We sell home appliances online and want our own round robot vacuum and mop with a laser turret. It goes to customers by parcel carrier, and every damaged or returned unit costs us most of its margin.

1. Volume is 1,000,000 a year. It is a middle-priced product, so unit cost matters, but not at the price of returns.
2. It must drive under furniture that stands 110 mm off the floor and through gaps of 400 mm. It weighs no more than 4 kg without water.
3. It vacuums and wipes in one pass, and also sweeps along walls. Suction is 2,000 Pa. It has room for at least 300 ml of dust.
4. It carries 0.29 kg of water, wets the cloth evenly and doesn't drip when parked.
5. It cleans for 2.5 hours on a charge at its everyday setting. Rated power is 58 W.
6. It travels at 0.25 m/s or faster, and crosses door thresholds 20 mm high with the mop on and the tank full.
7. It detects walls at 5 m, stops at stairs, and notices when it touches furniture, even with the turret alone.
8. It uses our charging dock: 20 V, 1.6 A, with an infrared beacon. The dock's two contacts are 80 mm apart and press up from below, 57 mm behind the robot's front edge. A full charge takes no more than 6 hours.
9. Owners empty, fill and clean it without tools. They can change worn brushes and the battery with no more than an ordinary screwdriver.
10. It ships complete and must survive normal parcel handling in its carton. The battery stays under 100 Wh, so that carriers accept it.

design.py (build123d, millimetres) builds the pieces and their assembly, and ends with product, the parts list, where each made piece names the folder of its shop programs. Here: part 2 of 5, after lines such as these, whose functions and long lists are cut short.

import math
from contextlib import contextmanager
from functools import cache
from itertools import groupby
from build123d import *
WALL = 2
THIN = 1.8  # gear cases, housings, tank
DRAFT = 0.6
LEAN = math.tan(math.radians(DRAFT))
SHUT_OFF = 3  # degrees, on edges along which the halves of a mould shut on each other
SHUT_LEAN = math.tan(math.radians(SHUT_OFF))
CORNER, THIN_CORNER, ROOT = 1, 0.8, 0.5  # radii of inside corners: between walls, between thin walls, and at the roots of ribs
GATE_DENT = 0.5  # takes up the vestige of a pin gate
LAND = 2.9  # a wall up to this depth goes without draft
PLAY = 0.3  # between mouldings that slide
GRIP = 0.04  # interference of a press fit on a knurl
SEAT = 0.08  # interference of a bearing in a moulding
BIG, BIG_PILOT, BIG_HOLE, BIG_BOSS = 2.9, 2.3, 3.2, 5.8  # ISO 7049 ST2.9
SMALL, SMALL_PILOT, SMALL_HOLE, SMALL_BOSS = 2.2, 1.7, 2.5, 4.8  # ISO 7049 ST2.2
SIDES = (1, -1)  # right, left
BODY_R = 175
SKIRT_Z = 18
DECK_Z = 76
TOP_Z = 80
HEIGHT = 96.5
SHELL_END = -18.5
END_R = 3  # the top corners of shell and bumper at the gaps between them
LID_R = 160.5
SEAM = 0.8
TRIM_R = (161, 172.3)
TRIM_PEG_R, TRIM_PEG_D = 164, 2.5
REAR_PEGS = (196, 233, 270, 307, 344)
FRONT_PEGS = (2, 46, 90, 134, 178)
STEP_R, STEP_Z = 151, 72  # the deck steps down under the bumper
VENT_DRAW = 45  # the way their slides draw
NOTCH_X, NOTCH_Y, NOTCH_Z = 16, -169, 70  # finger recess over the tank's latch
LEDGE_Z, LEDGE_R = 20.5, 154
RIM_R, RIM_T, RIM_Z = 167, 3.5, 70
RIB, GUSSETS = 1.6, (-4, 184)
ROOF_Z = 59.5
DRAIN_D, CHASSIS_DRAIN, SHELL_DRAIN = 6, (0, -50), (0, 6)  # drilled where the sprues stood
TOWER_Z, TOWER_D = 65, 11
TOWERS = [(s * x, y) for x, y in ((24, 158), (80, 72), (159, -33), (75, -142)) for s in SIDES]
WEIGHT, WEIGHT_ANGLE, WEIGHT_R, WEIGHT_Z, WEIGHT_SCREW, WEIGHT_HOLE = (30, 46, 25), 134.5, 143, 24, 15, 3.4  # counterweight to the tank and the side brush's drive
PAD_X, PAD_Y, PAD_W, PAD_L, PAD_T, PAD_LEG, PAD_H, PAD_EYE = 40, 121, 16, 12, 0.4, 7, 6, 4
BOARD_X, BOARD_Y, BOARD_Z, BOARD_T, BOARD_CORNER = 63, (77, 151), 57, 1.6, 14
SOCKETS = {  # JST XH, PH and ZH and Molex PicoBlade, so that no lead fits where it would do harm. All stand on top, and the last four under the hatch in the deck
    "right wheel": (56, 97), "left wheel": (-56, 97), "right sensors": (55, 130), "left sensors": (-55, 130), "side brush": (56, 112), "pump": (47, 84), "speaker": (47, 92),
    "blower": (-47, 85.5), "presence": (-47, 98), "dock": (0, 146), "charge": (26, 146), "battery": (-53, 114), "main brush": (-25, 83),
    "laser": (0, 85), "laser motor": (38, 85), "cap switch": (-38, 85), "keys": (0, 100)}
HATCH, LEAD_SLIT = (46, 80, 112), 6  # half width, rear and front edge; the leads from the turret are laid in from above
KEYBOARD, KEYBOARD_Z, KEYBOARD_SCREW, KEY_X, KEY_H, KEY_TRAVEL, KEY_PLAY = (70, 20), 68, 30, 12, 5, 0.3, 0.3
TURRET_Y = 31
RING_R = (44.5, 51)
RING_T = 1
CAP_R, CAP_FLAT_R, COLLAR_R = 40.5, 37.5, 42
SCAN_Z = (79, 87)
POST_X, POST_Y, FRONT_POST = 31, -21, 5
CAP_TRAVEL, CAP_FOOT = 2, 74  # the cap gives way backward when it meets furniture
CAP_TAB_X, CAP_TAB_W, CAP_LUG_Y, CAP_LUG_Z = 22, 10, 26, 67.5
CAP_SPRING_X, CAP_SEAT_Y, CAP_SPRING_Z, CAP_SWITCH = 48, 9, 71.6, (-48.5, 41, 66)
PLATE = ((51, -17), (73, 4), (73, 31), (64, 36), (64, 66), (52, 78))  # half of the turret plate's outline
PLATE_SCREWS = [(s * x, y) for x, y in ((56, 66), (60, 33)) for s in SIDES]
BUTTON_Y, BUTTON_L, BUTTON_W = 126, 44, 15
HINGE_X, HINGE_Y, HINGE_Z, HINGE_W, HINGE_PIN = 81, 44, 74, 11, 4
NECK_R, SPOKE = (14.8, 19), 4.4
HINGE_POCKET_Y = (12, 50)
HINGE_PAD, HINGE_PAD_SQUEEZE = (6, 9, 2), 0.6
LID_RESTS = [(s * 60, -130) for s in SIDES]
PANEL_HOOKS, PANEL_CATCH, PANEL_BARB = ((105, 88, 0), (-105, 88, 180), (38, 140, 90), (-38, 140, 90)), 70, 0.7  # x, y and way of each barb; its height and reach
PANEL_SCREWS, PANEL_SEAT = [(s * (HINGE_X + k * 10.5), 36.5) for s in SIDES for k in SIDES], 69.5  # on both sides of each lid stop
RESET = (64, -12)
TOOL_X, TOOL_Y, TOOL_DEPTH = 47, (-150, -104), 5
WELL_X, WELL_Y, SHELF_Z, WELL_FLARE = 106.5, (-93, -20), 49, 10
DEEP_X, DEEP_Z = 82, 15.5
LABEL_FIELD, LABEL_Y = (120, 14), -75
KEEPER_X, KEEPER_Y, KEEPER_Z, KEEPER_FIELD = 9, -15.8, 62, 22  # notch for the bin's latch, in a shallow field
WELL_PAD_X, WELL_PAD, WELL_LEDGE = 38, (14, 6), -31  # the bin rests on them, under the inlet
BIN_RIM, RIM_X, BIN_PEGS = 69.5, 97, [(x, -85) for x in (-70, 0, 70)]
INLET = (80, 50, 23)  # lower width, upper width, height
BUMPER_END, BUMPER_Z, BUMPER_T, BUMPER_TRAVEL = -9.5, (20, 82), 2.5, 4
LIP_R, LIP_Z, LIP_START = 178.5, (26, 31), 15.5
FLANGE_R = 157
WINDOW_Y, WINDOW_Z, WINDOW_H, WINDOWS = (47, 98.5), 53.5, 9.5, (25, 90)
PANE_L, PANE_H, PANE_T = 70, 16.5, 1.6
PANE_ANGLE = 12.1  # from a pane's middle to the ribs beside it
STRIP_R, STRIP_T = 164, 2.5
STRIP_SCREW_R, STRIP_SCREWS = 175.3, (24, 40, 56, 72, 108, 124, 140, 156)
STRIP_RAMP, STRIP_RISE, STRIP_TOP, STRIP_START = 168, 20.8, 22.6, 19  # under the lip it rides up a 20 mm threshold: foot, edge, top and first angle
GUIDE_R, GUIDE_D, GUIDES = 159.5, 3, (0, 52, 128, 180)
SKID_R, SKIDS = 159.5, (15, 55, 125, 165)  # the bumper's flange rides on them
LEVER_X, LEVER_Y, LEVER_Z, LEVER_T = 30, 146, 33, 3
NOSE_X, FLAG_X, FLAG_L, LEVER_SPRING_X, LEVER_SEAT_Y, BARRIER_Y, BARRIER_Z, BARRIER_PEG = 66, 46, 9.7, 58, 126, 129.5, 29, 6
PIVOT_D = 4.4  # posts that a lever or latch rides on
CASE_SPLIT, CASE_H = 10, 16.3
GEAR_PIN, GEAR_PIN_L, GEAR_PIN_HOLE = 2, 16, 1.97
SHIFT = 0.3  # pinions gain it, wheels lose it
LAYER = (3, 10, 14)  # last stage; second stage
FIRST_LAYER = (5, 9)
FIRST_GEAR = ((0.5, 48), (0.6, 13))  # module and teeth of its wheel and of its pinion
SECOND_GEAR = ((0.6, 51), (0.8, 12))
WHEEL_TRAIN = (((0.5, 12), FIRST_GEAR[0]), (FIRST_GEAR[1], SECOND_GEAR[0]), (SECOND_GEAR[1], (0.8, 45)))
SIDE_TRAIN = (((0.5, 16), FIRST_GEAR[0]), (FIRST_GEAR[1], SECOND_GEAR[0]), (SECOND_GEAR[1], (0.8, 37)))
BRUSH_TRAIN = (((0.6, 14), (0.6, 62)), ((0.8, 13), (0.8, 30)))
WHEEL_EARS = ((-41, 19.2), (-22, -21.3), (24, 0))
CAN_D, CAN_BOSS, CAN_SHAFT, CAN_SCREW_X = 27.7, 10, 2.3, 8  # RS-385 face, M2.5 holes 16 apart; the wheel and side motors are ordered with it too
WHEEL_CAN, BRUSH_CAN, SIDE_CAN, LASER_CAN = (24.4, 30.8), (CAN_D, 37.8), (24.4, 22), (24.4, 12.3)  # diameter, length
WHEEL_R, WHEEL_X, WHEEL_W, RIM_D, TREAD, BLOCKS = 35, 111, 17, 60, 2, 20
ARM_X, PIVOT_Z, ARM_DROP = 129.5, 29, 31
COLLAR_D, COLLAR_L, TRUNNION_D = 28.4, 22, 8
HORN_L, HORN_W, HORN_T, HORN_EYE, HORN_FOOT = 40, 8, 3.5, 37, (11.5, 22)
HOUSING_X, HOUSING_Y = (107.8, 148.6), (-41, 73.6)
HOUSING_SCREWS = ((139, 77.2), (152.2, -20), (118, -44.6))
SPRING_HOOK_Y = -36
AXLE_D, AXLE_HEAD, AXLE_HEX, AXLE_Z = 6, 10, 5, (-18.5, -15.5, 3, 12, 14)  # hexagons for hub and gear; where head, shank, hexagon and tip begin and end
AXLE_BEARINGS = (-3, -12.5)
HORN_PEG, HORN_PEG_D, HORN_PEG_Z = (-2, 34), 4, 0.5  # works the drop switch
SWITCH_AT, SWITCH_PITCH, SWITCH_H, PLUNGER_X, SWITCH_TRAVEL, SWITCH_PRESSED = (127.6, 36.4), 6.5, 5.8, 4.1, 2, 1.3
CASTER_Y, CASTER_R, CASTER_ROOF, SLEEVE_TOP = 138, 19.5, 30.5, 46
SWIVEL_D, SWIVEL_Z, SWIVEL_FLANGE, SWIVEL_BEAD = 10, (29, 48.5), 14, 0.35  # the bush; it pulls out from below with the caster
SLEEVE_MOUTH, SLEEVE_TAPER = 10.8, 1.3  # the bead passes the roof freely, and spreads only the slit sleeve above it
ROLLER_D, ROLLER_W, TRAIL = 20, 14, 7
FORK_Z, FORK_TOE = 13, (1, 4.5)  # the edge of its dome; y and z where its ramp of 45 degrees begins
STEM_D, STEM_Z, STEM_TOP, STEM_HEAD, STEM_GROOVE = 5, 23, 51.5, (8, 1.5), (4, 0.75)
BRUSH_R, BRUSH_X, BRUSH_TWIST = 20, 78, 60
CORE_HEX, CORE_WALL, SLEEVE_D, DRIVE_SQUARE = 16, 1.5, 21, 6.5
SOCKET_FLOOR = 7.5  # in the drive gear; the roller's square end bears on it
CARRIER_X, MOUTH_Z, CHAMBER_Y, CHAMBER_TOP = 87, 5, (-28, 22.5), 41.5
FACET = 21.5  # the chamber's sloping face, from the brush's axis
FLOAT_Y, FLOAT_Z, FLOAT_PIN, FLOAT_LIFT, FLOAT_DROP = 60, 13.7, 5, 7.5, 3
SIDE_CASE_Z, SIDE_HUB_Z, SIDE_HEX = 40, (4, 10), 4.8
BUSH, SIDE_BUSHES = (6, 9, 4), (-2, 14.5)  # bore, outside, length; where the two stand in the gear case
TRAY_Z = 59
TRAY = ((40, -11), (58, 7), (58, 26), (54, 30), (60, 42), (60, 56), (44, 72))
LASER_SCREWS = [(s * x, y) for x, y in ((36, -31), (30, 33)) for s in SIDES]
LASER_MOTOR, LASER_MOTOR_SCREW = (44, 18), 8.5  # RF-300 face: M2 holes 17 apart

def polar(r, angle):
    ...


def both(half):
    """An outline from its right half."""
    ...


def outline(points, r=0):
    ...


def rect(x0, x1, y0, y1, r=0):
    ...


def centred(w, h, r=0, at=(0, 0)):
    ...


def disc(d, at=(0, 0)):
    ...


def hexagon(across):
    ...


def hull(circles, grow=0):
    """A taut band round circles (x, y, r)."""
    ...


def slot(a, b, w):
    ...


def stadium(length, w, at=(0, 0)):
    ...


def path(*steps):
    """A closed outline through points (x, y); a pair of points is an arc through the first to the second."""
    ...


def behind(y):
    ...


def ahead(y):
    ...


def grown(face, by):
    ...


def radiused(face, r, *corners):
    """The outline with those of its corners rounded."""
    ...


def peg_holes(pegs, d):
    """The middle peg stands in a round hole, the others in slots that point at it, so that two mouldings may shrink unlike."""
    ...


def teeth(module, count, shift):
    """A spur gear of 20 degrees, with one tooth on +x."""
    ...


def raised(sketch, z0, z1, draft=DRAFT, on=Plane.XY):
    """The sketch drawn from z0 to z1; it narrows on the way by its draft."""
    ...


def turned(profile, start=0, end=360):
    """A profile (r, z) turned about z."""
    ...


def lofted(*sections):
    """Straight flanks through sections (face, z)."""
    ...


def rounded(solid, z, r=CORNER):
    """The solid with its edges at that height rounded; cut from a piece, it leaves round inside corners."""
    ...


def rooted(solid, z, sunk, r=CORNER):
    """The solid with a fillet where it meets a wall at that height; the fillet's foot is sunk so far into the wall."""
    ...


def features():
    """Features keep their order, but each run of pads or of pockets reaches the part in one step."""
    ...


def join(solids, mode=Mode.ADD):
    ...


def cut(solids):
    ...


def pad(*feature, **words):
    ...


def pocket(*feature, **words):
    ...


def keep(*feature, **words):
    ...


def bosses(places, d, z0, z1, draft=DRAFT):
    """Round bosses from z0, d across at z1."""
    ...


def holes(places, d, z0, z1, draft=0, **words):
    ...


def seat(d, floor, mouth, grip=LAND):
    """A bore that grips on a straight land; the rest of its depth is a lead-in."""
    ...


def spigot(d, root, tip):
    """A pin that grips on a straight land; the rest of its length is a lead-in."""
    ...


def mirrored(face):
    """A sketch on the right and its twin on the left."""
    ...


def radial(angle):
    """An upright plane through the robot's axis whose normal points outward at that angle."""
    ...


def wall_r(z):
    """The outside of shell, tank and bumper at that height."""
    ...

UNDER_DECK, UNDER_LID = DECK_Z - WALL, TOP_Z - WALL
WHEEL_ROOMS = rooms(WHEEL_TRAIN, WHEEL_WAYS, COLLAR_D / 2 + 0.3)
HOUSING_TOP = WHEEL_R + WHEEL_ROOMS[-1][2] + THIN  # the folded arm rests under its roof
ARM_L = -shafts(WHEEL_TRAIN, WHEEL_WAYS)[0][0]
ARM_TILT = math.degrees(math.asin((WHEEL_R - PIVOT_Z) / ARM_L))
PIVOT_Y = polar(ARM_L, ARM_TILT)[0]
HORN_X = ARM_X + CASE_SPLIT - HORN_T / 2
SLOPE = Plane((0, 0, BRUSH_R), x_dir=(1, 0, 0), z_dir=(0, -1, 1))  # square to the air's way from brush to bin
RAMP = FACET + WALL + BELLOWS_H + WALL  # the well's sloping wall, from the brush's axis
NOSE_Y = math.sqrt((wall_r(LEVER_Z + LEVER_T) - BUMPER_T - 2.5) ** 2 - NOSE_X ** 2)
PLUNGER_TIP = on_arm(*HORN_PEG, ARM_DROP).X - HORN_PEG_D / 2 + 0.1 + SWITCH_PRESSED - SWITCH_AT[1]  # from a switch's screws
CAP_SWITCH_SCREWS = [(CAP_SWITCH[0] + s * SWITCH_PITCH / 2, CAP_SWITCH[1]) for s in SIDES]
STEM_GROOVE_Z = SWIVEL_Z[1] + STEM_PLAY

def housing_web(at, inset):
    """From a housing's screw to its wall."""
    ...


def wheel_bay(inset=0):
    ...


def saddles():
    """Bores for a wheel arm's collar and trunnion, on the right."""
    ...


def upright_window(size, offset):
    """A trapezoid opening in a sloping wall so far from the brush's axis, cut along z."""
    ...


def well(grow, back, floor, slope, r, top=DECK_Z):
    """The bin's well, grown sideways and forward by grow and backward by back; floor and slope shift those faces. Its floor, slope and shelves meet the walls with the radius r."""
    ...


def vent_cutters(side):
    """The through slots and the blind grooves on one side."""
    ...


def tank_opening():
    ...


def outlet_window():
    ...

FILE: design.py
def outlet_cutter(length=7):
    """The well's air outlet, cut the way that the right vent slide draws."""
    way = Vector(*polar(1, VENT_DRAW - 90), 0)
    return Solid.extrude((Plane.XZ.offset(-WELL_Y[0] + 0.5) * outlet_window()).moved(Pos(way * -3)), way * length)


def at_hooks(shape):
    """A shape at each of the panel's hooks; its x points the way of the barb."""
    return [Pos(x, y) * Rot(0, 0, way) * shape for x, y, way in PANEL_HOOKS]


def lead_slits():
    """From the laser's tray to the hatch."""
    starts = (("laser", TURRET_Y), ("laser motor", 58), ("cap switch", 64))
    return raised([rect(SOCKETS[name][0] - LEAD_SLIT / 2, SOCKETS[name][0] + LEAD_SLIT / 2, y, HATCH[1] + 1) for name, y in starts], TRAY_Z - WALL, DECK_Z, -SHUT_OFF)


def rounded_end(y, z, way):
    """What is taken off the top corner of a rim that ends at y; the rim runs on that way."""
    corner = rect(y - way, y + way * END_R, z - END_R, z + 1) - disc(2 * END_R, (y + way * END_R, z - END_R))
    return raised(corner, -200, 200, 0, Plane.YZ)


def hinge_gaps():
    return raised(mirrored(rect(HINGE_X - HINGE_W / 2 - PLAY, HINGE_X + HINGE_W / 2 + PLAY, *HINGE_POCKET_Y)), DECK_Z, HINGE_Z - 5)


def hinge_blocks():
    """They hang under the deck, and carry the lid's pins."""
    return raised(mirrored(rect(HINGE_X - 11.5, HINGE_X + 11.5, HINGE_Y - 4.2, HINGE_Y + 4.2)), DECK_Z, HINGE_Z - 4, SHUT_OFF)


def finger_recess():
    half = [(NOTCH_X + (ROOF_Z - z) * SHUT_LEAN, z) for z in (50, NOTCH_Z)]  # its sides lean
    return raised(outline(both(half), 4), -NOTCH_Y, 180, 0, Plane.XZ)


def round_rim():
    """The room of the chassis's rim; the returns beside the bumper's gap taper down along it."""
    return raised(disc(2 * RIM_R + 0.7), RIM_Z, SKIRT_Z, -SHUT_OFF)

def make_upper_shell(drilled=True):
    inner = lambda z: wall_r(z) - WALL
    plate, tray = outline(both(PLATE)), outline(both(TRAY))
    tool = rect(-TOOL_X, TOOL_X, *TOOL_Y, 3)
    laser_screws = [(x, TURRET_Y + y) for x, y in LASER_SCREWS]
    keyboard_screws = [(s * KEYBOARD_SCREW, BUTTON_Y) for s in SIDES]
    with BuildPart() as shell, features():
        # rear wall and deck
        rear = path((0, UNDER_DECK), (inner(UNDER_DECK), UNDER_DECK), (inner(SKIRT_Z), SKIRT_Z), (BODY_R, SKIRT_Z), (wall_r(TOP_Z - 1), TOP_Z - 1),
                    ((wall_r(TOP_Z) - 0.3, TOP_Z - 0.3), (wall_r(TOP_Z) - 1, TOP_Z)), (TRIM_R[1] + 0.25, TOP_Z), (TRIM_R[1] + 0.15, DECK_Z), (0, DECK_Z))
        join(turned(radiused(rear, CORNER, (BODY_R - WALL, UNDER_DECK)), 180, 360))
        pad(mirrored(rect(RIM_R - 0.5, BODY_R - WALL, SHELL_END - WALL, SHELL_END + 1)), UNDER_DECK, SKIRT_Z)  # returns beside the bumper's gap
        cut(round_rim() & raised(ahead(SHELL_END - 5), 0, 100, 0))
        keep(behind(SHELL_END + 0.3), SKIRT_Z, TOP_Z + 1)
        cut(rounded_end(SHELL_END - 0.25, TOP_Z + 0.05, -1))
        front = outline([(0, UNDER_DECK), (STEP_R - WALL, UNDER_DECK), (STEP_R - WALL + 0.1, RIM_Z), (RIM_R - 0.5, RIM_Z), (RIM_R - 0.5, STEP_Z), (STEP_R + 0.1, STEP_Z), (STEP_R, DECK_Z), (0, DECK_Z)])
        join(turned(radiused(front, CORNER, (STEP_R - WALL, UNDER_DECK), (STEP_R, STEP_Z)), -90, 270) & raised(ahead(SHELL_END - WALL), RIM_Z, DECK_Z + 1))
        pad(mirrored(rect(STEP_R - WALL - 1, RIM_R, SHELL_END - WALL, SHELL_END + 0.1)), STEP_Z - 1, DECK_Z)
        # what hangs under the deck
        join(rooted(well(WALL, WALL, -WALL, -WALL, CORNER + WALL), UNDER_DECK, 0.5))
        pad(grown(plate, WALL), DECK_Z, UNDER_DECK - THIN)
        join(rooted(raised(grown(tray, WALL), UNDER_DECK, TRAY_Z - WALL), UNDER_DECK - THIN, 0.5))
        join(rooted(raised(grown(tool, WALL), DECK_Z, UNDER_DECK - TOOL_DEPTH), UNDER_DECK, 0.5))
        join(hinge_blocks())
        pad(rect(-NOTCH_X - THIN, NOTCH_X + THIN, -173.3, NOTCH_Y + THIN), UNDER_DECK + 1, ROOF_Z - 0.3)
        pad(rect(-KEEPER_X - WALL, KEEPER_X + WALL, WELL_Y[1] + 1, TRAY[0][1] - 1), UNDER_DECK, KEEPER_Z - WALL)
        pad(at_hooks(rect(0.05, 1.7, -5, 5)), UNDER_DECK, PANEL_CATCH)
        bosses(PANEL_SCREWS, SMALL_BOSS + 3.8, UNDER_DECK, PANEL_SEAT - WALL)
        bosses(TOWERS[:2], BIG_BOSS, RIM_Z + 1, TOWER_Z)
        bosses(TOWERS[:2], BIG_BOSS, STEP_Z, UNDER_DECK - 0.4)
        bosses(TOWERS[2:], BIG_BOSS, UNDER_DECK, TOWER_Z)
        bosses(laser_screws, SMALL_BOSS, TRAY_Z - 1, TRAY_Z - 6)
        bosses(PLATE_SCREWS, SMALL_BOSS, UNDER_DECK + 0.2, UNDER_DECK - 6)
        bosses(keyboard_screws, SMALL_BOSS, UNDER_DECK, KEYBOARD_Z + BOARD_T)
        pad(mirrored(rect(20, 28, -1, 1)), TRAY_Z - 1, float_stop())  # the brush carrier's upper stop
        bosses(LID_RESTS, 4, DECK_Z, UNDER_LID)
        bosses([polar(SKID_R, a) for a in SKIDS], 3.5, STEP_Z, UNDER_DECK - 0.05)
        # and its hollows
        cut(well(0, 0, 0, 0, CORNER))
        cut([upright_window(INLET, RAMP - 1), outlet_cutter()])
        pocket(rect(-KEEPER_X, KEEPER_X, WELL_Y[1] - 1, KEEPER_Y), DECK_Z, KEEPER_Z)
        pocket(rect(-KEEPER_FIELD, KEEPER_FIELD, WELL_Y[1] - 1, WELL_Y[1] + 0.5), DECK_Z, KEEPER_Z + 2)
        rests = [(centred(*WELL_PAD, at=(s * WELL_PAD_X, WELL_LEDGE + WELL_PAD[1] / 2)), 1.8) for s in SIDES] + [(centred(2 * DEEP_X - 4, 2.5, at=(0, WELL_LEDGE - 1)), 1)]
        join([Solid.extrude(SLOPE.offset(RAMP) * face, (0, 0, rise)) for face, rise in rests])
        pocket(centred(*LABEL_FIELD, at=(0, LABEL_Y)), DEEP_Z, DEEP_Z - 0.3)
        pocket(peg_holes(BIN_PEGS, 4.2), DEEP_Z - WALL, DEEP_Z)
        pocket(grown(plate, PLAY), DECK_Z, DECK_Z - THIN)
        cut(rounded(raised(tray, DECK_Z - THIN, TRAY_Z), TRAY_Z))
        pocket(slot((0, TURRET_Y), (0, TURRET_Y - CAP_TRAVEL), 2 * (COLLAR_R + PLAY)), DECK_Z - THIN, CAP_FOOT - PLAY)
        # the cap's slideways, spring seats and switch bosses
        pad([f for span in ((TRAY[0][1] - 1, TRAY[0][1] + 6.5), (TRAY[-1][1] - 5.5, TRAY[-1][1] + 1)) for f in mirrored(rect(CAP_TAB_X - 1, CAP_TAB_X + 1, *span))], TRAY_Z, CAP_FOOT - THIN)
        trough = rect(CAP_SPRING_X - 4.2, CAP_SPRING_X + 4.2, CAP_SEAT_Y - 1.8, CAP_LUG_Y - 5) - rect(CAP_SPRING_X - 2.4, CAP_SPRING_X + 2.4, CAP_SEAT_Y + 0.13, 200)
        pad(mirrored(trough), TRAY_Z, CAP_FOOT - 0.2)
        pad(mirrored(rect(CAP_SPRING_X - 0.7, CAP_SPRING_X + 0.7, CAP_SEAT_Y - 1, CAP_LUG_Y - 5)), TRAY_Z, CAP_SPRING_Z - CAP_SPRING[1] / 2 - 0.1)
        bosses(CAP_SWITCH_SCREWS, SMALL_BOSS, TRAY_Z, CAP_SWITCH[2])
        holes(CAP_SWITCH_SCREWS, SMALL_PILOT, TRAY_Z - WALL, CAP_SWITCH[2])
        cut(lead_slits())
        pocket(rect(-HATCH[0], HATCH[0], *HATCH[1:], 3), DECK_Z, UNDER_DECK - THIN)
        holes([(LASER_MOTOR[0], TURRET_Y + LASER_MOTOR[1])], 26, TRAY_Z - WALL, TRAY_Z)
        pocket(slot((0, TURRET_Y), (0, TURRET_Y + 10), 10), TRAY_Z - WALL, TRAY_Z)  # for the laser's lead
        cut(rounded(raised(tool, DECK_Z, DECK_Z - TOOL_DEPTH), DECK_Z - TOOL_DEPTH, THIN_CORNER))
        pocket(slot((TOOL_X - 10, TOOL_Y[0] + 8), (TOOL_X - 10, TOOL_Y[0] + 16), 14), DECK_Z - TOOL_DEPTH, DECK_Z - TOOL_DEPTH - 0.6)  # finger dent
        pad([centred(2, 2.5, at=(x, TOOL_Y[1] - 16)) for x in (-32, -14)] + [rect(-TOOL_X - 1, TOOL_X + 1, TOOL_Y[1] - 15, TOOL_Y[1] - 13.6)], DECK_Z - TOOL_DEPTH, DECK_Z - 2.5)  # holds the cleaning comb
        cut(hinge_gaps())
        cut([raised(slot((HINGE_Y, HINGE_Z), (HINGE_Y, TOP_Z), HINGE_PIN + PLAY), s * HINGE_X - 10, s * HINGE_X + 10, 0, Plane.YZ) for s in SIDES])
        pocket(at_hooks(rect(-2.8, 0.1, -4.3, 4.3)) + [stadium(BUTTON_L + 3.4, BUTTON_W + 3.4, (0, BUTTON_Y))], UNDER_DECK, DECK_Z)
        holes(PANEL_SCREWS, SMALL_BOSS + 0.4, DECK_Z, PANEL_SEAT, DRAFT)
        holes(PANEL_SCREWS, SMALL_HOLE, PANEL_SEAT - WALL, PANEL_SEAT)
        if drilled:
            holes([SHELL_DRAIN], DRAIN_D, TRAY_Z - WALL, TRAY_Z)
        holes([RESET], 2, UNDER_DECK - THIN, DECK_Z)
        pocket(peg_holes([polar(TRIM_PEG_R, a) for a in REAR_PEGS], TRIM_PEG_D), UNDER_DECK, DECK_Z)
        holes(TOWERS, BIG_PILOT, TOWER_Z, UNDER_DECK)
        holes(laser_screws, SMALL_PILOT, TRAY_Z - 6, TRAY_Z)
        holes(PLATE_SCREWS, SMALL_PILOT, UNDER_DECK - 6, DECK_Z)
        holes(keyboard_screws, SMALL_PILOT, KEYBOARD_Z, DECK_Z - 1)
        # tank opening, latch recess, vents and grille
        cut(tank_opening() - raised(disc(2 * RIM_R + 8), 0, TOP_Z, 0))
        cut(finger_recess())
        pocket(rect(-NOTCH_X, NOTCH_X, -171.3, NOTCH_Y), DECK_Z, NOTCH_Z + WALL)
        for side in SIDES:
            for cutters in vent_cutters(side):
                cut(cutters)
    return shell.part


def float_stop():
    """The height that the brush chamber's roof reaches when it is lifted."""
    return (Vector(-1 - FLOAT_Y, CHAMBER_TOP + WALL - FLOAT_Z).rotate(Axis.Z, -FLOAT_LIFT)).Y + FLOAT_Z + 0.6


def top_disc():
    """Lid and front panel as one crowned disc, round the turret's ring."""
    crown = turned(path((0, UNDER_LID), (LID_R - 0.2, UNDER_LID), (LID_R, UNDER_LID + 0.2), (LID_R, TOP_Z - 1), ((LID_R - 4, TOP_Z - 0.3), (LID_R - 10, TOP_Z)), (0, TOP_Z)), -90, 270)
    dents = raised([disc(3, (0, TURRET_Y + s * sum(RING_R) / 2)) for s in SIDES], TOP_Z - RING_T - GATE_DENT, TOP_Z, 0)  # for the gate under each half of the ring
    return crown - raised(disc(2 * RING_R[0], (0, TURRET_Y)), DECK_Z, TOP_Z, 0) - raised(disc(2 * RING_R[1] + 0.4, (0, TURRET_Y)), TOP_Z - RING_T, TOP_Z, 0) - dents


def make_lid():
    edge = TURRET_Y - SEAM / 2
    lift = Plane((0, -LID_R, TOP_Z + 0.8), x_dir=(1, 0, 0), z_dir=(0, -math.cos(math.radians(4)), math.sin(math.radians(4))))
    with BuildPart() as lid, features():
        join(top_disc())
        join(raised(disc(300, (0, -150)), -30, 5, 0, lift) & raised(disc(2 * LID_R - 0.4), UNDER_LID + 0.5, TOP_Z + 2, 0))  # finger lift
        cut(raised(disc(300, (0, -152)), -30, 5, 0, lift))
        keep(outline([(-200, 0), (edge - 1, 0), (edge - 1, UNDER_LID - 0.1), (edge, UNDER_LID + 0.9), (edge, 100), (-200, 100)]), -200, 200, 0, Plane.YZ)
        pad((disc(2 * LID_R - 16) - disc(2 * LID_R - 18.4)) & behind(SHELL_END - 3), UNDER_LID, UNDER_LID - 0.8)  # stiffening bead
        pad([centred(HINGE_W - 3, 1.2, at=(s * HINGE_X, HINGE_POCKET_Y[0] + 2.3)) for s in SIDES], UNDER_LID, UNDER_LID - 1.2)  # locate the hinge arms
    return lid.part


def make_hinge_arm():
    """x is the robot's y and y its z, from the hinge's axis."""
    inner, outer = NECK_R
    foot, half = UNDER_LID - HINGE_Z, SPOKE / 2
    neck = path((half, 0), (-half, 0), (-half, -inner + 0.15), (polar(inner, 225), (-inner, 0)), (-inner, foot), (HINGE_POCKET_Y[0] + 3 - HINGE_Y, foot),
                (HINGE_POCKET_Y[0] + 3 - HINGE_Y, foot - THIN), (-outer, foot - THIN), (-outer, 0), (polar(outer, 225), (half, -outer + 0.15)))
    with BuildPart() as arm:
        for s in SIDES:
            pad(neck, 0, s * HINGE_W / 2)
            pad(disc(HINGE_PIN + 0.2), 0, s * (HINGE_W / 2 + 4))
        pad(rect(HINGE_POCKET_Y[0] + 3.2 - HINGE_Y, -inner - 0.5, foot - 1, foot), -1.4, 1.4)  # weld land
    return arm.part


def make_hinge_pad():
    """It rubs on the side of a hinge arm, so that the raised lid stays where it is left."""
    with BuildPart() as rubber:
        pad(centred(*HINGE_PAD[:2], 1), 0, HINGE_PAD[2])
    return rubber.part


def make_front_panel():
    with BuildPart() as panel, features():
        join(top_disc())
        keep(ahead(TURRET_Y + SEAM / 2), 0, 100, 0)
        pocket(stadium(BUTTON_L + 0.5, BUTTON_W + 0.5, (0, BUTTON_Y)), UNDER_LID, TOP_Z)
        cut(lofted((stadium(BUTTON_L + 0.3, BUTTON_W + 0.3, (0, BUTTON_Y)), TOP_Z - 0.9), (stadium(BUTTON_L + 4.5, BUTTON_W + 4.5, (0, BUTTON_Y)), TOP_Z + 0.1)))
        # underside
        pad((disc(2 * STEP_R - 4) - disc(2 * STEP_R - 6.4)) & rect(-200, 200, 52, 80), UNDER_LID, DECK_Z)
        pad([centred(24, 1.2, at=(0, 143)), *mirrored(centred(1.2, 24, at=(70, 105)))], UNDER_LID, DECK_Z)
        pad([centred(1.2, 6, at=(s * HINGE_X + k * 8, HINGE_Y)) for s in SIDES for k in SIDES], UNDER_LID, HINGE_Z + HINGE_PIN / 2 + 0.2)  # trap the hinge pins
        stops = [slot((x, y), (x, TURRET_Y + 2), 1.3) for x, y in PANEL_SCREWS] + mirrored(rect(PANEL_SCREWS[1][0], PANEL_SCREWS[0][0], TURRET_Y + 1.3, TURRET_Y + 2.7))
        pad(stops, UNDER_LID, HINGE_Z + SPOKE / 2)  # stop the open lid, and lead its push into the screws
        bosses(PANEL_SCREWS, SMALL_BOSS - 0.2, UNDER_LID, PANEL_SEAT)
        holes(PANEL_SCREWS, SMALL_PILOT, PANEL_SEAT, UNDER_LID - 0.4)
        barb = outline([(-1.45, UNDER_LID), (-1.3, PANEL_CATCH - 2.5), (-0.2, PANEL_CATCH - 2.5), (PANEL_BARB, PANEL_CATCH - 0.5), (PANEL_BARB, PANEL_CATCH), (0, PANEL_CATCH), (0, UNDER_LID)])
        join(at_hooks(raised(barb, -5, 5, 0, Plane.XZ) & raised(centred(8, 8), UNDER_LID, PANEL_CATCH - 3)))
    return panel.part


def make_turret_ring():
    """One half; the lid carries one and the panel the other."""
    with BuildPart() as ring:
        pad((disc(2 * RING_R[1]) - disc(2 * RING_R[0])) & ahead(SEAM / 2), TOP_Z - RING_T, TOP_Z)
    return ring.part


def make_rear_trim():
    r0, r1 = TRIM_R
    with BuildPart() as trim:
        add(turned(path((r0, DECK_Z), (r1 - 0.1, DECK_Z), (r1 - 0.2, TOP_Z - 0.2), (r1 - 0.8, TOP_Z - 0.2), ((r0 + 6, DECK_Z + 1.7), (r0, DECK_Z + 1))), 180, 360))
        keep(behind(SHELL_END - 0.3), DECK_Z, TOP_Z)
        cut(rounded_end(SHELL_END - 0.25, TOP_Z + 0.05, -1))
        pad([disc(TRIM_PEG_D - PLAY, polar(TRIM_PEG_R, a)) for a in REAR_PEGS], DECK_Z, UNDER_DECK - 0.5)
    return trim.part


def make_front_trim():
    r0, r1 = TRIM_R
    top = BUMPER_Z[1] - 0.2
    with BuildPart() as trim:
        add(turned(path((r0, DECK_Z), (r0 + 7, DECK_Z), (r1 - 0.1, DECK_Z + 2.6), (r1 - 0.2, top), (r1 - 0.8, top), ((r0 + 6.5, DECK_Z + 2), (r0, DECK_Z + 1))), -10, 190))
        keep(ahead(BUMPER_END + 0.6), DECK_Z, top + 1)
        cut(rounded_end(BUMPER_END + 0.3, BUMPER_Z[1] + 0.05, 1))
        pad([disc(TRIM_PEG_D - 0.2, polar(TRIM_PEG_R, a)) for a in FRONT_PEGS], DECK_Z, UNDER_DECK - 0.5)
    return trim.part


def make_button():
    top, flange, foot = TOP_Z - 0.7, UNDER_LID - KEY_PLAY, KEYBOARD_Z + BOARD_T + KEY_H
    with BuildPart() as button:
        pad(stadium(BUTTON_L, BUTTON_W), flange, top)
        fillet(button.faces().sort_by(Axis.Z)[-1].edges(), 0.4)
        pad(stadium(BUTTON_L + 3, BUTTON_W + 3), flange, DECK_Z - 0.9)
        pocket(stadium(BUTTON_L - 1, BUTTON_W - 1), DECK_Z - 0.9, flange - 0.2)
        pad([disc(3, (s * KEY_X, 0)) for s in SIDES], flange - 0.2, foot)
    return button.part


def scan_slots():
    """The three openings between the cap's posts, each cut the way its slide draws."""
    z0, z1 = SCAN_Z
    return [raised(rect(-POST_X, POST_X, z0, z1, 2), 15, 50, 0, Plane.XZ),
            *(raised(rect(POST_Y, 50, z0, z1, 2), s * FRONT_POST / 2, s * 50, 0, Plane.YZ) for s in SIDES)]


def make_turret_cover():
    """It slides on four tabs under the plate, from the front wall of the tray to the rear one."""
    bore, half = disc(2 * CAP_R - 3.2), CAP_TAB_W / 2
    front, rear, lug, finger = (y - TURRET_Y for y in (TRAY[-1][1] - 0.04, TRAY[0][1] + CAP_TRAVEL + 0.04, CAP_LUG_Y, CAP_SWITCH[1] + PLUNGER_TIP + CAP_TRAVEL - SWITCH_PRESSED))
    with BuildPart() as cover, features():
        section = path((CAP_R - 1.6, CAP_FOOT), (COLLAR_R, CAP_FOOT), (COLLAR_R - 0.2, SCAN_Z[0]), (CAP_R, SCAN_Z[1] + 1), ((CAP_R - 0.7, HEIGHT - 4), (CAP_FLAT_R, HEIGHT)), (0, HEIGHT),
                       (0, HEIGHT - WALL), (CAP_FLAT_R - 1.2, HEIGHT - WALL), (CAP_R - 2.4, HEIGHT - 5), (CAP_R - WALL, SCAN_Z[1]))
        join(turned(radiused(section, CORNER, (CAP_FLAT_R - 1.2, HEIGHT - WALL))))
        cut(scan_slots())
        # tabs, lugs for the springs and a finger for the switch
        pad([f - bore for f in mirrored(rect(CAP_TAB_X - half, CAP_TAB_X + half, rear, front))], CAP_FOOT, CAP_FOOT - THIN)
        lugs = [*mirrored(rect(CAP_R - 4, CAP_SPRING_X + 4, lug, lug + 2.4)), rect(CAP_SWITCH[0] + 1, 8 - CAP_R, finger, finger + 2.4)]
        pad([f - bore for f in lugs], CAP_FOOT, CAP_LUG_Z)
    return cover.part


def make_turret_plate():
    base, side = DECK_Z - THIN, CAP_TAB_X + CAP_TAB_W / 2 + 0.2
    with BuildPart() as plate, features():
        pad(outline(both(PLATE)), base, DECK_Z)
        pad([f for span in ((TRAY[0][1] + 0.5, TRAY[0][1] + 6.5), (TRAY[-1][1] - 6, TRAY[-1][1] - 0.5)) for f in mirrored(rect(side, side + RIB, *span))], base, CAP_FOOT - 1.6)  # guide the cap's tabs
        pocket(slot((0, TURRET_Y), (0, TURRET_Y - CAP_TRAVEL), 2 * (COLLAR_R + PLAY)), base, DECK_Z)
        holes(PLATE_SCREWS, SMALL_HOLE, base, DECK_Z)
    return plate.part


# Bumper


def strip_seat():
    """Under the lip, the strip's rim takes the place of the bumper's lower edge."""
    return raised(outline([(0, 0), polar(400, STRIP_START), (0, 400), polar(400, 180 - STRIP_START)]), STRIP_TOP, SKIRT_Z, -SHUT_OFF)


def end_edge(z):
    """Each end of the bumper is bevelled on its inside, from this edge (x, y) on."""
    return wall_r(UNDER_DECK) - BUMPER_T + (UNDER_DECK - z) * SHUT_LEAN - 0.25, BUMPER_END - 0.3 + (z - BUMPER_Z[0]) * LEAN


def make_bumper():
    z0, z1 = BUMPER_Z
    inner = lambda z: wall_r(z) - BUMPER_T
    screws = [polar(STRIP_SCREW_R, a) for a in STRIP_SCREWS]
    lip_y = polar(BODY_R, LIP_START)[1]
    with BuildPart() as bumper, features():
        section = path((FLANGE_R, UNDER_DECK), (inner(UNDER_DECK), UNDER_DECK), (inner(z0), z0), (wall_r(z0), z0), (wall_r(z1 - 1), z1 - 1),
                       ((wall_r(z1) - 0.3, z1 - 0.3), (wall_r(z1) - 1, z1)), (TRIM_R[1] + 0.25, z1), (TRIM_R[1] + 0.15, DECK_Z), (FLANGE_R, DECK_Z))
        join(turned(radiused(section, CORNER, (inner(UNDER_DECK), UNDER_DECK), (TRIM_R[1], DECK_Z)), -10, 190))
        keep(ahead(BUMPER_END - 0.3), z0, z1 + 1)
        cut(rounded_end(BUMPER_END + 0.3, z1 + 0.05, 1))
        bevel = lofted(*((Pos(*end_edge(z)) * outline([(1, -0.5), (-4, 2), (-4, -0.5)]), z) for z in (z0 - 1, UNDER_DECK)))
        cut([bevel, bevel.mirror(Plane.YZ)])  # the mould parts along its edge
        lip = turned([(BODY_R - 1, z0), (LIP_R, z0), (LIP_R - 0.1, LIP_Z[0]), (BODY_R - 1, LIP_Z[1] + 1)], 0, 180)
        blend = raised(disc(2 * LIP_R + 2) & outline(both([(BODY_R - 7.5, lip_y - 1), (BODY_R - 3, lip_y + 22), (BODY_R - 3, 200)])), z0, z1)
        join(lip & blend & raised(outline([(lip_y, z0), (200, z0), (200, 40), (lip_y + 24, 40)]), -200, 200, 0, Plane.YZ))
        cut(turned([(BODY_R - 3, z0), (LIP_R - WALL, z0), (LIP_R - WALL - 0.1, LIP_Z[0] - 1), (BODY_R - 3, LIP_Z[1])], STRIP_SCREWS[0], STRIP_SCREWS[-1]))
        join([raised(disc(SMALL_BOSS, at), LIP_Z[1] - 1, z0) & turned([(0, z0), (LIP_R - 1, z0), (LIP_R - 1, LIP_Z[0]), (BODY_R - 1, LIP_Z[1] - 1), (0, LIP_Z[1] - 1)]) for at in screws])
        cut(strip_seat())
        holes(screws, SMALL_PILOT, z0, STRIP_TOP + 4.5)
        ribs = [(Rot(0, 0, a) * rect(inner(z0) - 1.8, inner(z0), -0.6, 0.6), foot) for middle in WINDOWS for a, foot in
                ((middle - PANE_ANGLE, WINDOW_Z - PANE_H / 2), (middle, WINDOW_Z + PANE_H / 2 + 0.1), (middle + PANE_ANGLE, WINDOW_Z - PANE_H / 2))]
        join([raised(rib, UNDER_DECK, foot) for rib, foot in ribs])  # locate the panes
        pocket(peg_holes([polar(TRIM_PEG_R, a) for a in FRONT_PEGS], TRIM_PEG_D), UNDER_DECK, DECK_Z)
        skin = raised(disc(2 * BODY_R - 1.4), SKIRT_Z, z1)
        for grow, keep_out in ((0, None), (2.4, skin)):
            side = raised(stadium(WINDOW_Y[1] - WINDOW_Y[0] + grow, WINDOW_H + grow, (sum(WINDOW_Y) / 2, WINDOW_Z)), 130, 180, 0, Plane.YZ)
            front = raised(stadium(40 + grow, WINDOW_H + grow, (0, WINDOW_Z)), -165, -180, 0, Plane.XZ)
            cut([window - keep_out if keep_out else window for window in (side, front)])
    return bumper.part


def make_window():
    """z points outward; the pane lies against the bumper's inside."""
    face = lambda inset: raised(disc(2 * (wall_r(SKIRT_Z) - BUMPER_T - inset)), SKIRT_Z, TOP_Z)
    with BuildPart() as pane:
        add(radial(90).location.inverse() * (face(0) - face(PANE_T)))
        keep(centred(PANE_L, PANE_H, 3, (0, WINDOW_Z)), 160, 180, 0)
    return pane.part


def make_bumper_strip():
    z1, z0, edge, heel = BUMPER_Z[0], BUMPER_Z[0] - STRIP_T, LIP_R - 0.1, RIM_R + BUMPER_TRAVEL + 0.6
    screws, guides = [polar(STRIP_SCREW_R, a) for a in STRIP_SCREWS], [polar(GUIDE_R, a) for a in GUIDES]
    ramp = [(STRIP_R, z0), (STRIP_RAMP, z0), (edge, STRIP_RISE), (edge, STRIP_TOP), (heel, STRIP_TOP), (heel - 0.1, z1 + PLAY), (STRIP_RAMP, z1 + PLAY), (STRIP_RAMP - 1, z1), (STRIP_R, z1)]
    ends = (disc(2 * BODY_R - 0.6) - disc(2 * STRIP_R)) & outline([(0, 0), (0, BUMPER_END), (200, BUMPER_END), polar(220, STRIP_START + 1)])
    with BuildPart() as strip, features():
        join(turned(ramp, STRIP_START + 0.1, 179.9 - STRIP_START))
        pad(mirrored(ends.faces()[0]), z0, z1)
        pad([Rot(0, 0, a) * rect(GUIDE_R - 3, STRIP_R + 2, -3, 3, 2) for a in GUIDES], z0, z1)
        pad([disc(4.6, at) for at in guides], z1, LEDGE_Z - 0.2)
        pad([disc(GUIDE_D, at) for at in guides], z1, LEDGE_Z + 2.7)
        holes(screws, SMALL_HOLE, z0, STRIP_TOP)
        holes(screws, 4.5, z0, STRIP_TOP - 1.1, 0)  # the heads lie inside the ramp
    return strip.part


def make_bumper_lever():
    """The right one, about its pivot; turned over, it is the left one. Its flag breaks the beam at half of the bumper's travel."""
    nose, flag, seat = NOSE_X - LEVER_X, FLAG_X - LEVER_X, LEVER_SPRING_X - LEVER_X
    with BuildPart() as lever:
        pad([disc(8.4), slot((0, 0), (nose, 0), 5), slot((nose, 0), (nose, NOSE_Y - LEVER_Y), 5), rect(flag, flag + 1.2, -FLAG_L, 0)], -LEVER_T / 2, LEVER_T / 2, 0)
        pad(disc(2.8, (seat, 0)), 0, 6, 0, Plane.XZ)
        holes([(0, 0)], PIVOT_D + PLAY, -LEVER_T, LEVER_T)
    return lever.part


def make_counterweight():
    with BuildPart() as bar:
        pad(centred(*WEIGHT[:2]), 0, WEIGHT[2], 0)
        holes([(0, s * WEIGHT_SCREW) for s in SIDES], WEIGHT_HOLE, 0, WEIGHT[2])
    return bar.part


def make_charging_pad():
    """z = 0 is the face that lies on the chassis."""
    half = PAD_W / 2
    with BuildPart() as contact:
        with BuildSketch(Plane.XZ) as section:
            with Locations((0, -PAD_T)):
                RectangleRounded(PAD_W, 20, 2 * PAD_T, align=(Align.CENTER, Align.MIN))
            RectangleRounded(PAD_W - 2 * PAD_T, 20, PAD_T, align=(Align.CENTER, Align.MIN), mode=Mode.SUBTRACT)
            Rectangle(PAD_W, 2 * PAD_H, mode=Mode.INTERSECT)
        extrude(amount=PAD_L / 2, both=True)
        pocket([rect(s * (half - 2), s * (half + 1), k * PAD_LEG / 2, k * PAD_L) for s in SIDES for k in SIDES], -1, 7, 0)
        holes([(0, PAD_EYE)], 1.5, -half, half, on=Plane.YZ)  # solder eyes
    return contact.part


# Gear drives


def ear_plans(circles, ears):
    return [slot(ear, min((c[:2] for c in circles), key=lambda c: math.dist(c, ear)), 5) for ear in ears]


def case_plan(circles, turn, grow=0):
    """Round the gears and the heads of the motor's screws."""
    return hull([*circles, *((*at, 4.8) for at in motor_screws(circles, turn))], grow)

def gear_case(circles, ears, ear_z=0, pilots=0, capped=0, turn=90):
    """The tub of a gear case, added to the part being built. Its ears begin at ear_z and end in pilot holes of that depth; so many pins are capped outside."""
    motor, pins = circles[0][:2], [c[:2] for c in circles[1:-1]]
    pad(case_plan(circles, turn), CASE_SPLIT, 0)
    pad(ear_plans(circles, ears), CASE_SPLIT, ear_z)
    cut(rounded(raised(case_plan(circles, turn, -THIN), CASE_SPLIT, WALL), WALL, ROOT))
    pad([disc(5, pins[-1])], WALL, LAYER[0] - 0.2)
    if len(pins) > 1:
        pad([disc(5, pins[0])], WALL, FIRST_LAYER[0] - 0.2)
        holes(pins[:1], GEAR_PIN + 0.6, FIRST_LAYER[0] - 0.2, LAND, 3)  # lead-in
    holes(pins, GEAR_PIN_HOLE, 0, CASE_SPLIT)
    if capped:
        pad([disc(4, at) for at in pins[-capped:]], 0, -1)
    holes([motor], CAN_BOSS + 0.1, 0, WALL)
    holes(motor_screws(circles, turn), 2.8, 0, WALL)
    holes(ears, SMALL_HOLE + 0.2, ear_z, CASE_SPLIT - pilots, DRAFT)
    if pilots:
        holes(ears, SMALL_PILOT + 0.05, CASE_SPLIT, CASE_SPLIT - pilots, DRAFT)


def gear_cover(circles, ears, turn=90):
    """The cover of a gear case, added to the part being built."""
    pins = [c[:2] for c in circles[1:-1]]
    pad(case_plan(circles, turn), CASE_SPLIT, CASE_H)
    pad(ear_plans(circles, ears), CASE_SPLIT, CASE_SPLIT + WALL)
    cut(rounded(raised(case_plan(circles, turn, -THIN), CASE_SPLIT, CASE_H - THIN), CASE_H - THIN, THIN_CORNER))
    pad([disc(5, at) for at in pins], LAYER[2] + 0.2, CASE_H - THIN)
    pad([disc(4, at) for at in pins], CASE_H, CASE_H + 0.7)  # caps that shut the pins in
    holes(pins, GEAR_PIN_HOLE, LAYER[2], GEAR_PIN_L + 0.05)
    holes(ears, SMALL_HOLE, CASE_SPLIT, CASE_SPLIT + WALL)


def motor_place(circles, turn=90):
    """The motor's screws stand at that angle to the line to the first gear."""
    (x, y, _), (u, v, _) = circles[:2]
    return Pos(x, y) * Rot(0, 0, math.degrees(math.atan2(v - y, u - x)) + turn)


def motor_screws(circles, turn):
    return [tuple((motor_place(circles, turn) * Pos(s * CAN_SCREW_X, 0)).position)[:2] for s in SIDES]


def cluster_gear(wheel, wheel_z, pinion, pinion_z, cored):
    """A wheel and a pinion in one piece; the wheel is cored from the face at cored."""
    root = wheel[0] * (wheel[1] / 2 - 1.25 - SHIFT)
    with BuildPart() as gear, features():
        pad(teeth(*wheel, -SHIFT), *wheel_z, 0)
        pad(teeth(*pinion, SHIFT), *pinion_z, 0)
        pocket(disc(2 * root - 3.2) - disc(6), cored, sum(wheel_z) / 2)
        holes([(0, 0)], GEAR_PIN + 0.15, 0, CASE_H)
    return gear.part


def make_first_gear():
    return cluster_gear(FIRST_GEAR[0], FIRST_LAYER, FIRST_GEAR[1], (FIRST_LAYER[1], LAYER[2]), FIRST_LAYER[0])


def make_second_gear():
    return cluster_gear(SECOND_GEAR[0], LAYER[1:], SECOND_GEAR[1], LAYER[:2], LAYER[2])


def make_brush_gear():
    return cluster_gear(BRUSH_TRAIN[0][1], LAYER[1:], BRUSH_TRAIN[1][0], LAYER[:2], LAYER[2])


def output_gear(wheel, hub_d):
    """Rim and web of a last gear, added to the part being built."""
    root = wheel[0] * (wheel[1] / 2 - 1.25 - SHIFT)
    pad(teeth(*wheel, -SHIFT), LAYER[0], LAYER[1] - 0.5, 0)
    pocket(disc(2 * root - 3.6) - disc(hub_d), LAYER[0], LAYER[0] + 2, 2)
    pocket(disc(2 * root - 3.6) - disc(hub_d), LAYER[1] - 0.5, LAYER[1] - 2.5, 2)


def make_wheel_gear():
    with BuildPart() as gear, features():
        output_gear(WHEEL_TRAIN[-1][1], 10)
        pad(disc(8.2), WALL, LAYER[0])  # bears on the inner ring only
        pad(disc(9.6), LAYER[1] - 0.5, AXLE_Z[3])
        pocket(hexagon(AXLE_HEX + 0.05), LAYER[0], AXLE_Z[3], 0)
        holes([(0, 0)], AXLE_D + 0.05, 0, AXLE_Z[2] + 0.2)
        pocket(rect(-1.5, 1.5, 0, 6), AXLE_Z[3], AXLE_Z[3] - GATE_DENT)  # sinks the gate under the clip
    return gear.part


def make_brush_drive_gear():
    with BuildPart() as gear, features():
        output_gear(BRUSH_TRAIN[-1][1], 13.6)
        pad(disc(13.5), LAYER[0], 1, 2)
        spigot(12 + SEAT, 1, -4)  # seat of the 6801 bearing
        pocket(centred(DRIVE_SQUARE + 0.5, DRIVE_SQUARE + 0.5), -4, SOCKET_FLOOR)
    return gear.part


def make_side_gear():
    end = SIDE_CASE_Z - SIDE_HUB_Z[0] - 3.2
    with BuildPart() as gear, features():
        output_gear(SIDE_TRAIN[-1][1], 8)
        pad(disc(7.4), LAYER[0], WALL + 0.1)
        pad(disc(BUSH[0] - 0.13), WALL + 0.1, SIDE_BUSHES[0])
        pad(disc(7), LAYER[1] - 0.5, SIDE_BUSHES[1] - 0.2)  # the second gear's teeth pass it
        pad(disc(BUSH[0] - 0.13), SIDE_BUSHES[1] - 0.2, SIDE_CASE_Z - SIDE_HUB_Z[1])
        pad(hexagon(SIDE_HEX), SIDE_CASE_Z - SIDE_HUB_Z[1], end, 1)
        holes([(0, 0)], SMALL_PILOT, end, end - 9)
        holes([(0, 0)], 3.2, SIDE_BUSHES[0], end - 10.5, DRAFT)
    return gear.part


def make_left_arm():
    pivot, (spread, rise) = (-ARM_L, 0), HORN_FOOT
    with BuildPart() as arm, features():
        pad(rect(pivot[0] - HORN_W / 2, pivot[0] + HORN_W / 2, 10, HORN_L, 2), CASE_SPLIT, CASE_SPLIT - HORN_T)
        pad(Pos(*pivot) * outline([(-spread, 8), (spread, 8), (HORN_W / 2 - 0.3, rise), (0.3 - HORN_W / 2, rise)]), CASE_SPLIT, CASE_SPLIT - HORN_T)
        pad([Pos(*pivot) * rib for rib in mirrored(rect(HORN_W / 2 - 2, HORN_W / 2 - 0.5, 10, rise - 2))], CASE_SPLIT - 1, 0)  # ribs take the spring's pull into the floor
        holes([(pivot[0] + HORN_W / 2 - 2.5, HORN_EYE)], 2, 0, CASE_SPLIT)
        pad(Pos(*pivot) * disc(HORN_PEG_D - 0.1, HORN_PEG), CASE_SPLIT - HORN_T, HORN_PEG_Z)
        gear_case(WHEEL_ROOMS, WHEEL_EARS, pilots=5, capped=1)
        pad(disc(COLLAR_D + 0.2, pivot) - disc(WHEEL_CAN[0] + 0.3, pivot), 0, -COLLAR_L)
        join(rooted(raised(disc(17), 0, AXLE_BEARINGS[1]), 0, 0.5))
        holes([(0, 0)], 11.2, AXLE_BEARINGS[1], WALL, 1)
        seat(13 - SEAT, AXLE_BEARINGS[0], WALL)  # 686 bearings
        seat(13 - SEAT, AXLE_BEARINGS[1] + 5, AXLE_BEARINGS[1])
    return arm.part


def make_left_arm_cover():
    with BuildPart() as cover, features():
        gear_cover(WHEEL_ROOMS, WHEEL_EARS)
        pad(disc(TRUNNION_D + 4, (-ARM_L, 0)), CASE_H, CASE_H + 0.7)
        pad(disc(TRUNNION_D, (-ARM_L, 0)) - disc(TRUNNION_D - 4, (-ARM_L, 0)), CASE_H + 0.7, HOUSING_X[1] - ARM_X + 0.3)
    return cover.part


def other_hand(piece, about):
    with BuildPart() as twin:
        add(piece)
        mirror(about=about, mode=Mode.REPLACE)
    return twin.part


def make_right_arm():
    return other_hand(make_left_arm(), Plane.XZ)


def make_right_arm_cover():
    return other_hand(make_left_arm_cover(), Plane.XZ)


def switch_screws():
    return [(SWITCH_AT[0] + s * SWITCH_PITCH / 2, SWITCH_AT[1]) for s in SIDES]


def make_right_housing():
    arch = lambda inset: raised(disc(2 * (WHEEL_R + 3.3 - inset), (0, WHEEL_R)), 0, 200, 0, Plane.YZ) & raised(
        rect(HOUSING_X[0] + inset, ARM_X + THIN - inset + 0.3, -50, 50), PIVOT_Z, TOP_Z) & raised(centred(400, 70), HOUSING_TOP - 4, TOP_Z, 0)
    wheel_room, rise, dropped = arch(THIN), HOUSING_TOP - PIVOT_Z, math.radians(ARM_DROP - ARM_TILT)
    stop_y = PIVOT_Y - rise * math.tan(dropped) - HORN_W / 2 / math.cos(dropped)  # the horn meets the slot's end
    with BuildPart() as housing, features():
        pad(wheel_bay(), PIVOT_Z, HOUSING_TOP)
        join(arch(0))
        pad([slot(*housing_web(at, 2), 6.4) for at in HOUSING_SCREWS], PIVOT_Z, PIVOT_Z + WALL)
        cut(rounded(raised(wheel_bay(THIN), PIVOT_Z, HOUSING_TOP - THIN), HOUSING_TOP - THIN, THIN_CORNER))
        cut(wheel_room.fillet(THIN_CORNER, wheel_room.edges().filter_by(GeomType.ELLIPSE)))
        cut(saddles())
        pocket(rect(HORN_X - HORN_T / 2 - 0.5, HORN_X + HORN_T / 2 + 0.5, stop_y, PIVOT_Y + 9), HOUSING_TOP - THIN, HOUSING_TOP)
        pocket(rect(ARM_X, HORN_X, PIVOT_Y + 3, PIVOT_Y + 9), HOUSING_TOP - THIN, HOUSING_TOP)  # lets the horn's peg through
        pad(rect(HORN_X - 1.8, HORN_X + 1.8, SPRING_HOOK_Y - 4, SPRING_HOOK_Y + 0.1), HOUSING_TOP, UNDER_DECK - 0.5)  # the spring's hook goes round it
        bosses(switch_screws(), SMALL_BOSS, HOUSING_TOP - 1, HOUSING_TOP - 7.4)
        holes(switch_screws(), SMALL_PILOT, HOUSING_TOP - 7.4, HOUSING_TOP)
        holes(HOUSING_SCREWS, BIG_HOLE, PIVOT_Z, PIVOT_Z + WALL)
    return housing.part


def make_left_housing():
    return other_hand(make_right_housing(), Plane.YZ)


def make_axle():
    foot, head, shoulder, neck, tip = AXLE_Z
    r, (groove_d, groove_w) = AXLE_D / 2, STEM_GROOVE
    with BuildPart() as axle:
        pad(hexagon(AXLE_HEAD), foot, head, 0)
        add(turned([(0, head), (r, head), (r, shoulder - 0.2), (r - 0.1, shoulder), (0, shoulder)]))
        pad(hexagon(AXLE_HEX), shoulder, neck, 0)
        add(turned([(0, neck), (AXLE_HEX / 2, neck), (AXLE_HEX / 2, tip - 0.4), (AXLE_HEX / 2 - 0.4, tip), (0, tip)]))
        pocket(disc(AXLE_D) - disc(groove_d), neck + 0.1, neck + 0.1 + groove_w)  # for a DIN 6799 clip
    return axle.part


def make_wheel_hub():
    z0 = WHEEL_X - ARM_X
    with BuildPart() as hub, features():
        pad(disc(RIM_D), z0 + WHEEL_W, z0)
        cut(rounded(raised(disc(RIM_D - 2 * WALL), z0 + WHEEL_W, z0 + WALL), z0 + WALL))
        join(rooted(raised(disc(22.2), z0 + WALL, z0 + 12, 1), z0 + WALL, -0.5))  # labyrinth round the bearings' boss
        cut(rounded(raised(disc(18.4), z0 + WALL, z0 + 12, -1), z0 + WALL, ROOT))
        join([Rot(0, 0, 60 * k) * rooted(raised(rect(10.5, RIM_D / 2 - 1.5, -0.7, 0.7), z0 + WALL, z0 + 9), z0 + WALL, -0.5, ROOT) for k in range(6)])
        pad(disc(15), z0 + WALL, AXLE_BEARINGS[1] - 1.1)
        pad(disc(8.2), AXLE_BEARINGS[1] - 1.1, AXLE_BEARINGS[1])
        holes([(0, 0)], AXLE_D - GRIP, z0, 0)
        pocket(hexagon(AXLE_HEAD), z0, AXLE_Z[1], 0)
    return hub.part


def make_tyre():
    z0 = WHEEL_X - ARM_X
    middle, pitch = z0 + WHEEL_W / 2, 360 / BLOCKS
    gap = outline([(WHEEL_R - TREAD, -1.6), (WHEEL_R + 1, -2.4), (WHEEL_R + 1, 2.4), (WHEEL_R - TREAD, 1.6)])
    with BuildPart() as tyre, features():
        join(turned([(0, z0), (WHEEL_R - 1, z0), (WHEEL_R - 0.1, z0 + 1), (WHEEL_R, middle), (WHEEL_R - 0.1, z0 + WHEEL_W - 1), (WHEEL_R - 1, z0 + WHEEL_W), (0, z0 + WHEEL_W)]))
        pocket([Rot(0, 0, pitch * k) * gap for k in range(BLOCKS)], z0, middle - 0.5)
        pocket([Rot(0, 0, pitch * (k + 0.5)) * gap for k in range(BLOCKS)], z0 + WHEEL_W, middle + 0.5)
        pocket(disc(RIM_D), z0 + WHEEL_W, z0)
    return tyre.part


# Caster


def make_caster_fork():
    top, cheek, (toe_y, toe_z) = SWIVEL_Z[0] - 1.5, ROLLER_W / 2 + PLAY, FORK_TOE
    with BuildPart() as fork, features():
        join(turned(path((0, top), (CASTER_R - 3, top), ((CASTER_R - 1, top - 0.9), (CASTER_R - 0.2, top - 3)), (CASTER_R, FORK_Z), (CASTER_R - WALL, FORK_Z),
                        (CASTER_R - WALL - 0.2, top - 3), (CASTER_R - 3.2, top - WALL), (0, top - WALL))))
        pad(disc(9), top, SWIVEL_Z[0])  # thrust face
        pad(disc(9), top - WALL, STEM_Z)
        plate = outline([(-16, top - 1), (-16, FORK_Z), (-TRAIL - 2, toe_z), (18, toe_z), (18, top - 1)])
        join([raised(plate, -20, 20, 0, Plane.YZ) & raised(f & disc(2 * CASTER_R - 2), top - 1, 0) for f in mirrored(rect(cheek - 0.2, cheek + 2.9, -20, 20))])
        pocket(outline([(toe_y, toe_z), (toe_y + 22, toe_z + 22), (toe_y + 22, toe_z)]), -25, 25, 0, Plane.YZ)  # ramp that lifts the roller onto a threshold
        holes([(0, 0)], STEM_D - GRIP, STEM_Z, SWIVEL_Z[0])
        holes([(-TRAIL, ROLLER_D / 2)], 3 - GRIP, -12, 12, on=Plane.YZ)
    return fork.part


def make_caster_roller():
    r, half = ROLLER_D / 2, ROLLER_W / 2
    with BuildPart() as roller:
        add(turned(path((1.62, -half), (r - 1.6, -half), ((r, 0), (r - 1.6, half)), (1.62, half))))
        for s in SIDES:
            pocket(disc(2 * r - 6) - disc(6.4), s * half, s * 1.2, 3)
    return roller.part


def make_caster_bush():
    """Its bead snaps over the slit sleeve of the chassis, and lets go at a firm pull."""
    (z0, z1), r, bore = SWIVEL_Z, SWIVEL_D / 2, STEM_D / 2 + 0.05
    bead = [(r, SLEEVE_TOP), (r + SWIVEL_BEAD, SLEEVE_TOP + 0.6), (r - 0.3, z1)]
    with BuildPart() as bush:
        add(turned([(bore, z0), (SWIVEL_FLANGE / 2, z0), (SWIVEL_FLANGE / 2, CASTER_ROOF), (SLEEVE_MOUTH / 2 - 0.05, CASTER_ROOF), *bead, (bore + (z1 - z0) * LEAN, z1)]))
    return bush.part


def make_caster_stem():
    (head_d, head_t), (groove_d, groove_w), r = STEM_HEAD, STEM_GROOVE, STEM_D / 2
    with BuildPart() as stem:
        add(turned([(0, STEM_Z - head_t), (head_d / 2, STEM_Z - head_t), (head_d / 2, STEM_Z), (r, STEM_Z), (r, STEM_TOP - 0.4), (r - 0.4, STEM_TOP), (0, STEM_TOP)]))
        pocket(disc(STEM_D + 1) - disc(groove_d), STEM_GROOVE_Z, STEM_GROOVE_Z + groove_w)  # for a DIN 6799 clip
    return stem.part


# Main brush


def chamber(grow):
    """The brush chamber's section (y, z), inside or so far beyond."""
    (y0, y1), top, reach = CHAMBER_Y, CHAMBER_TOP + grow, (FACET + grow) * math.sqrt(2) + BRUSH_R
    roof = [(y1 + grow - 0.3, 28.5 + 0.4 * grow), (10 + 0.4 * grow, top), (top - reach, top), (y0 - grow + 0.3, y0 - grow + 0.3 + reach)]
    return radiused(outline([(y0 - grow, MOUTH_Z), (y1 + grow, MOUTH_Z), *roof]), CORNER + grow, *roof)
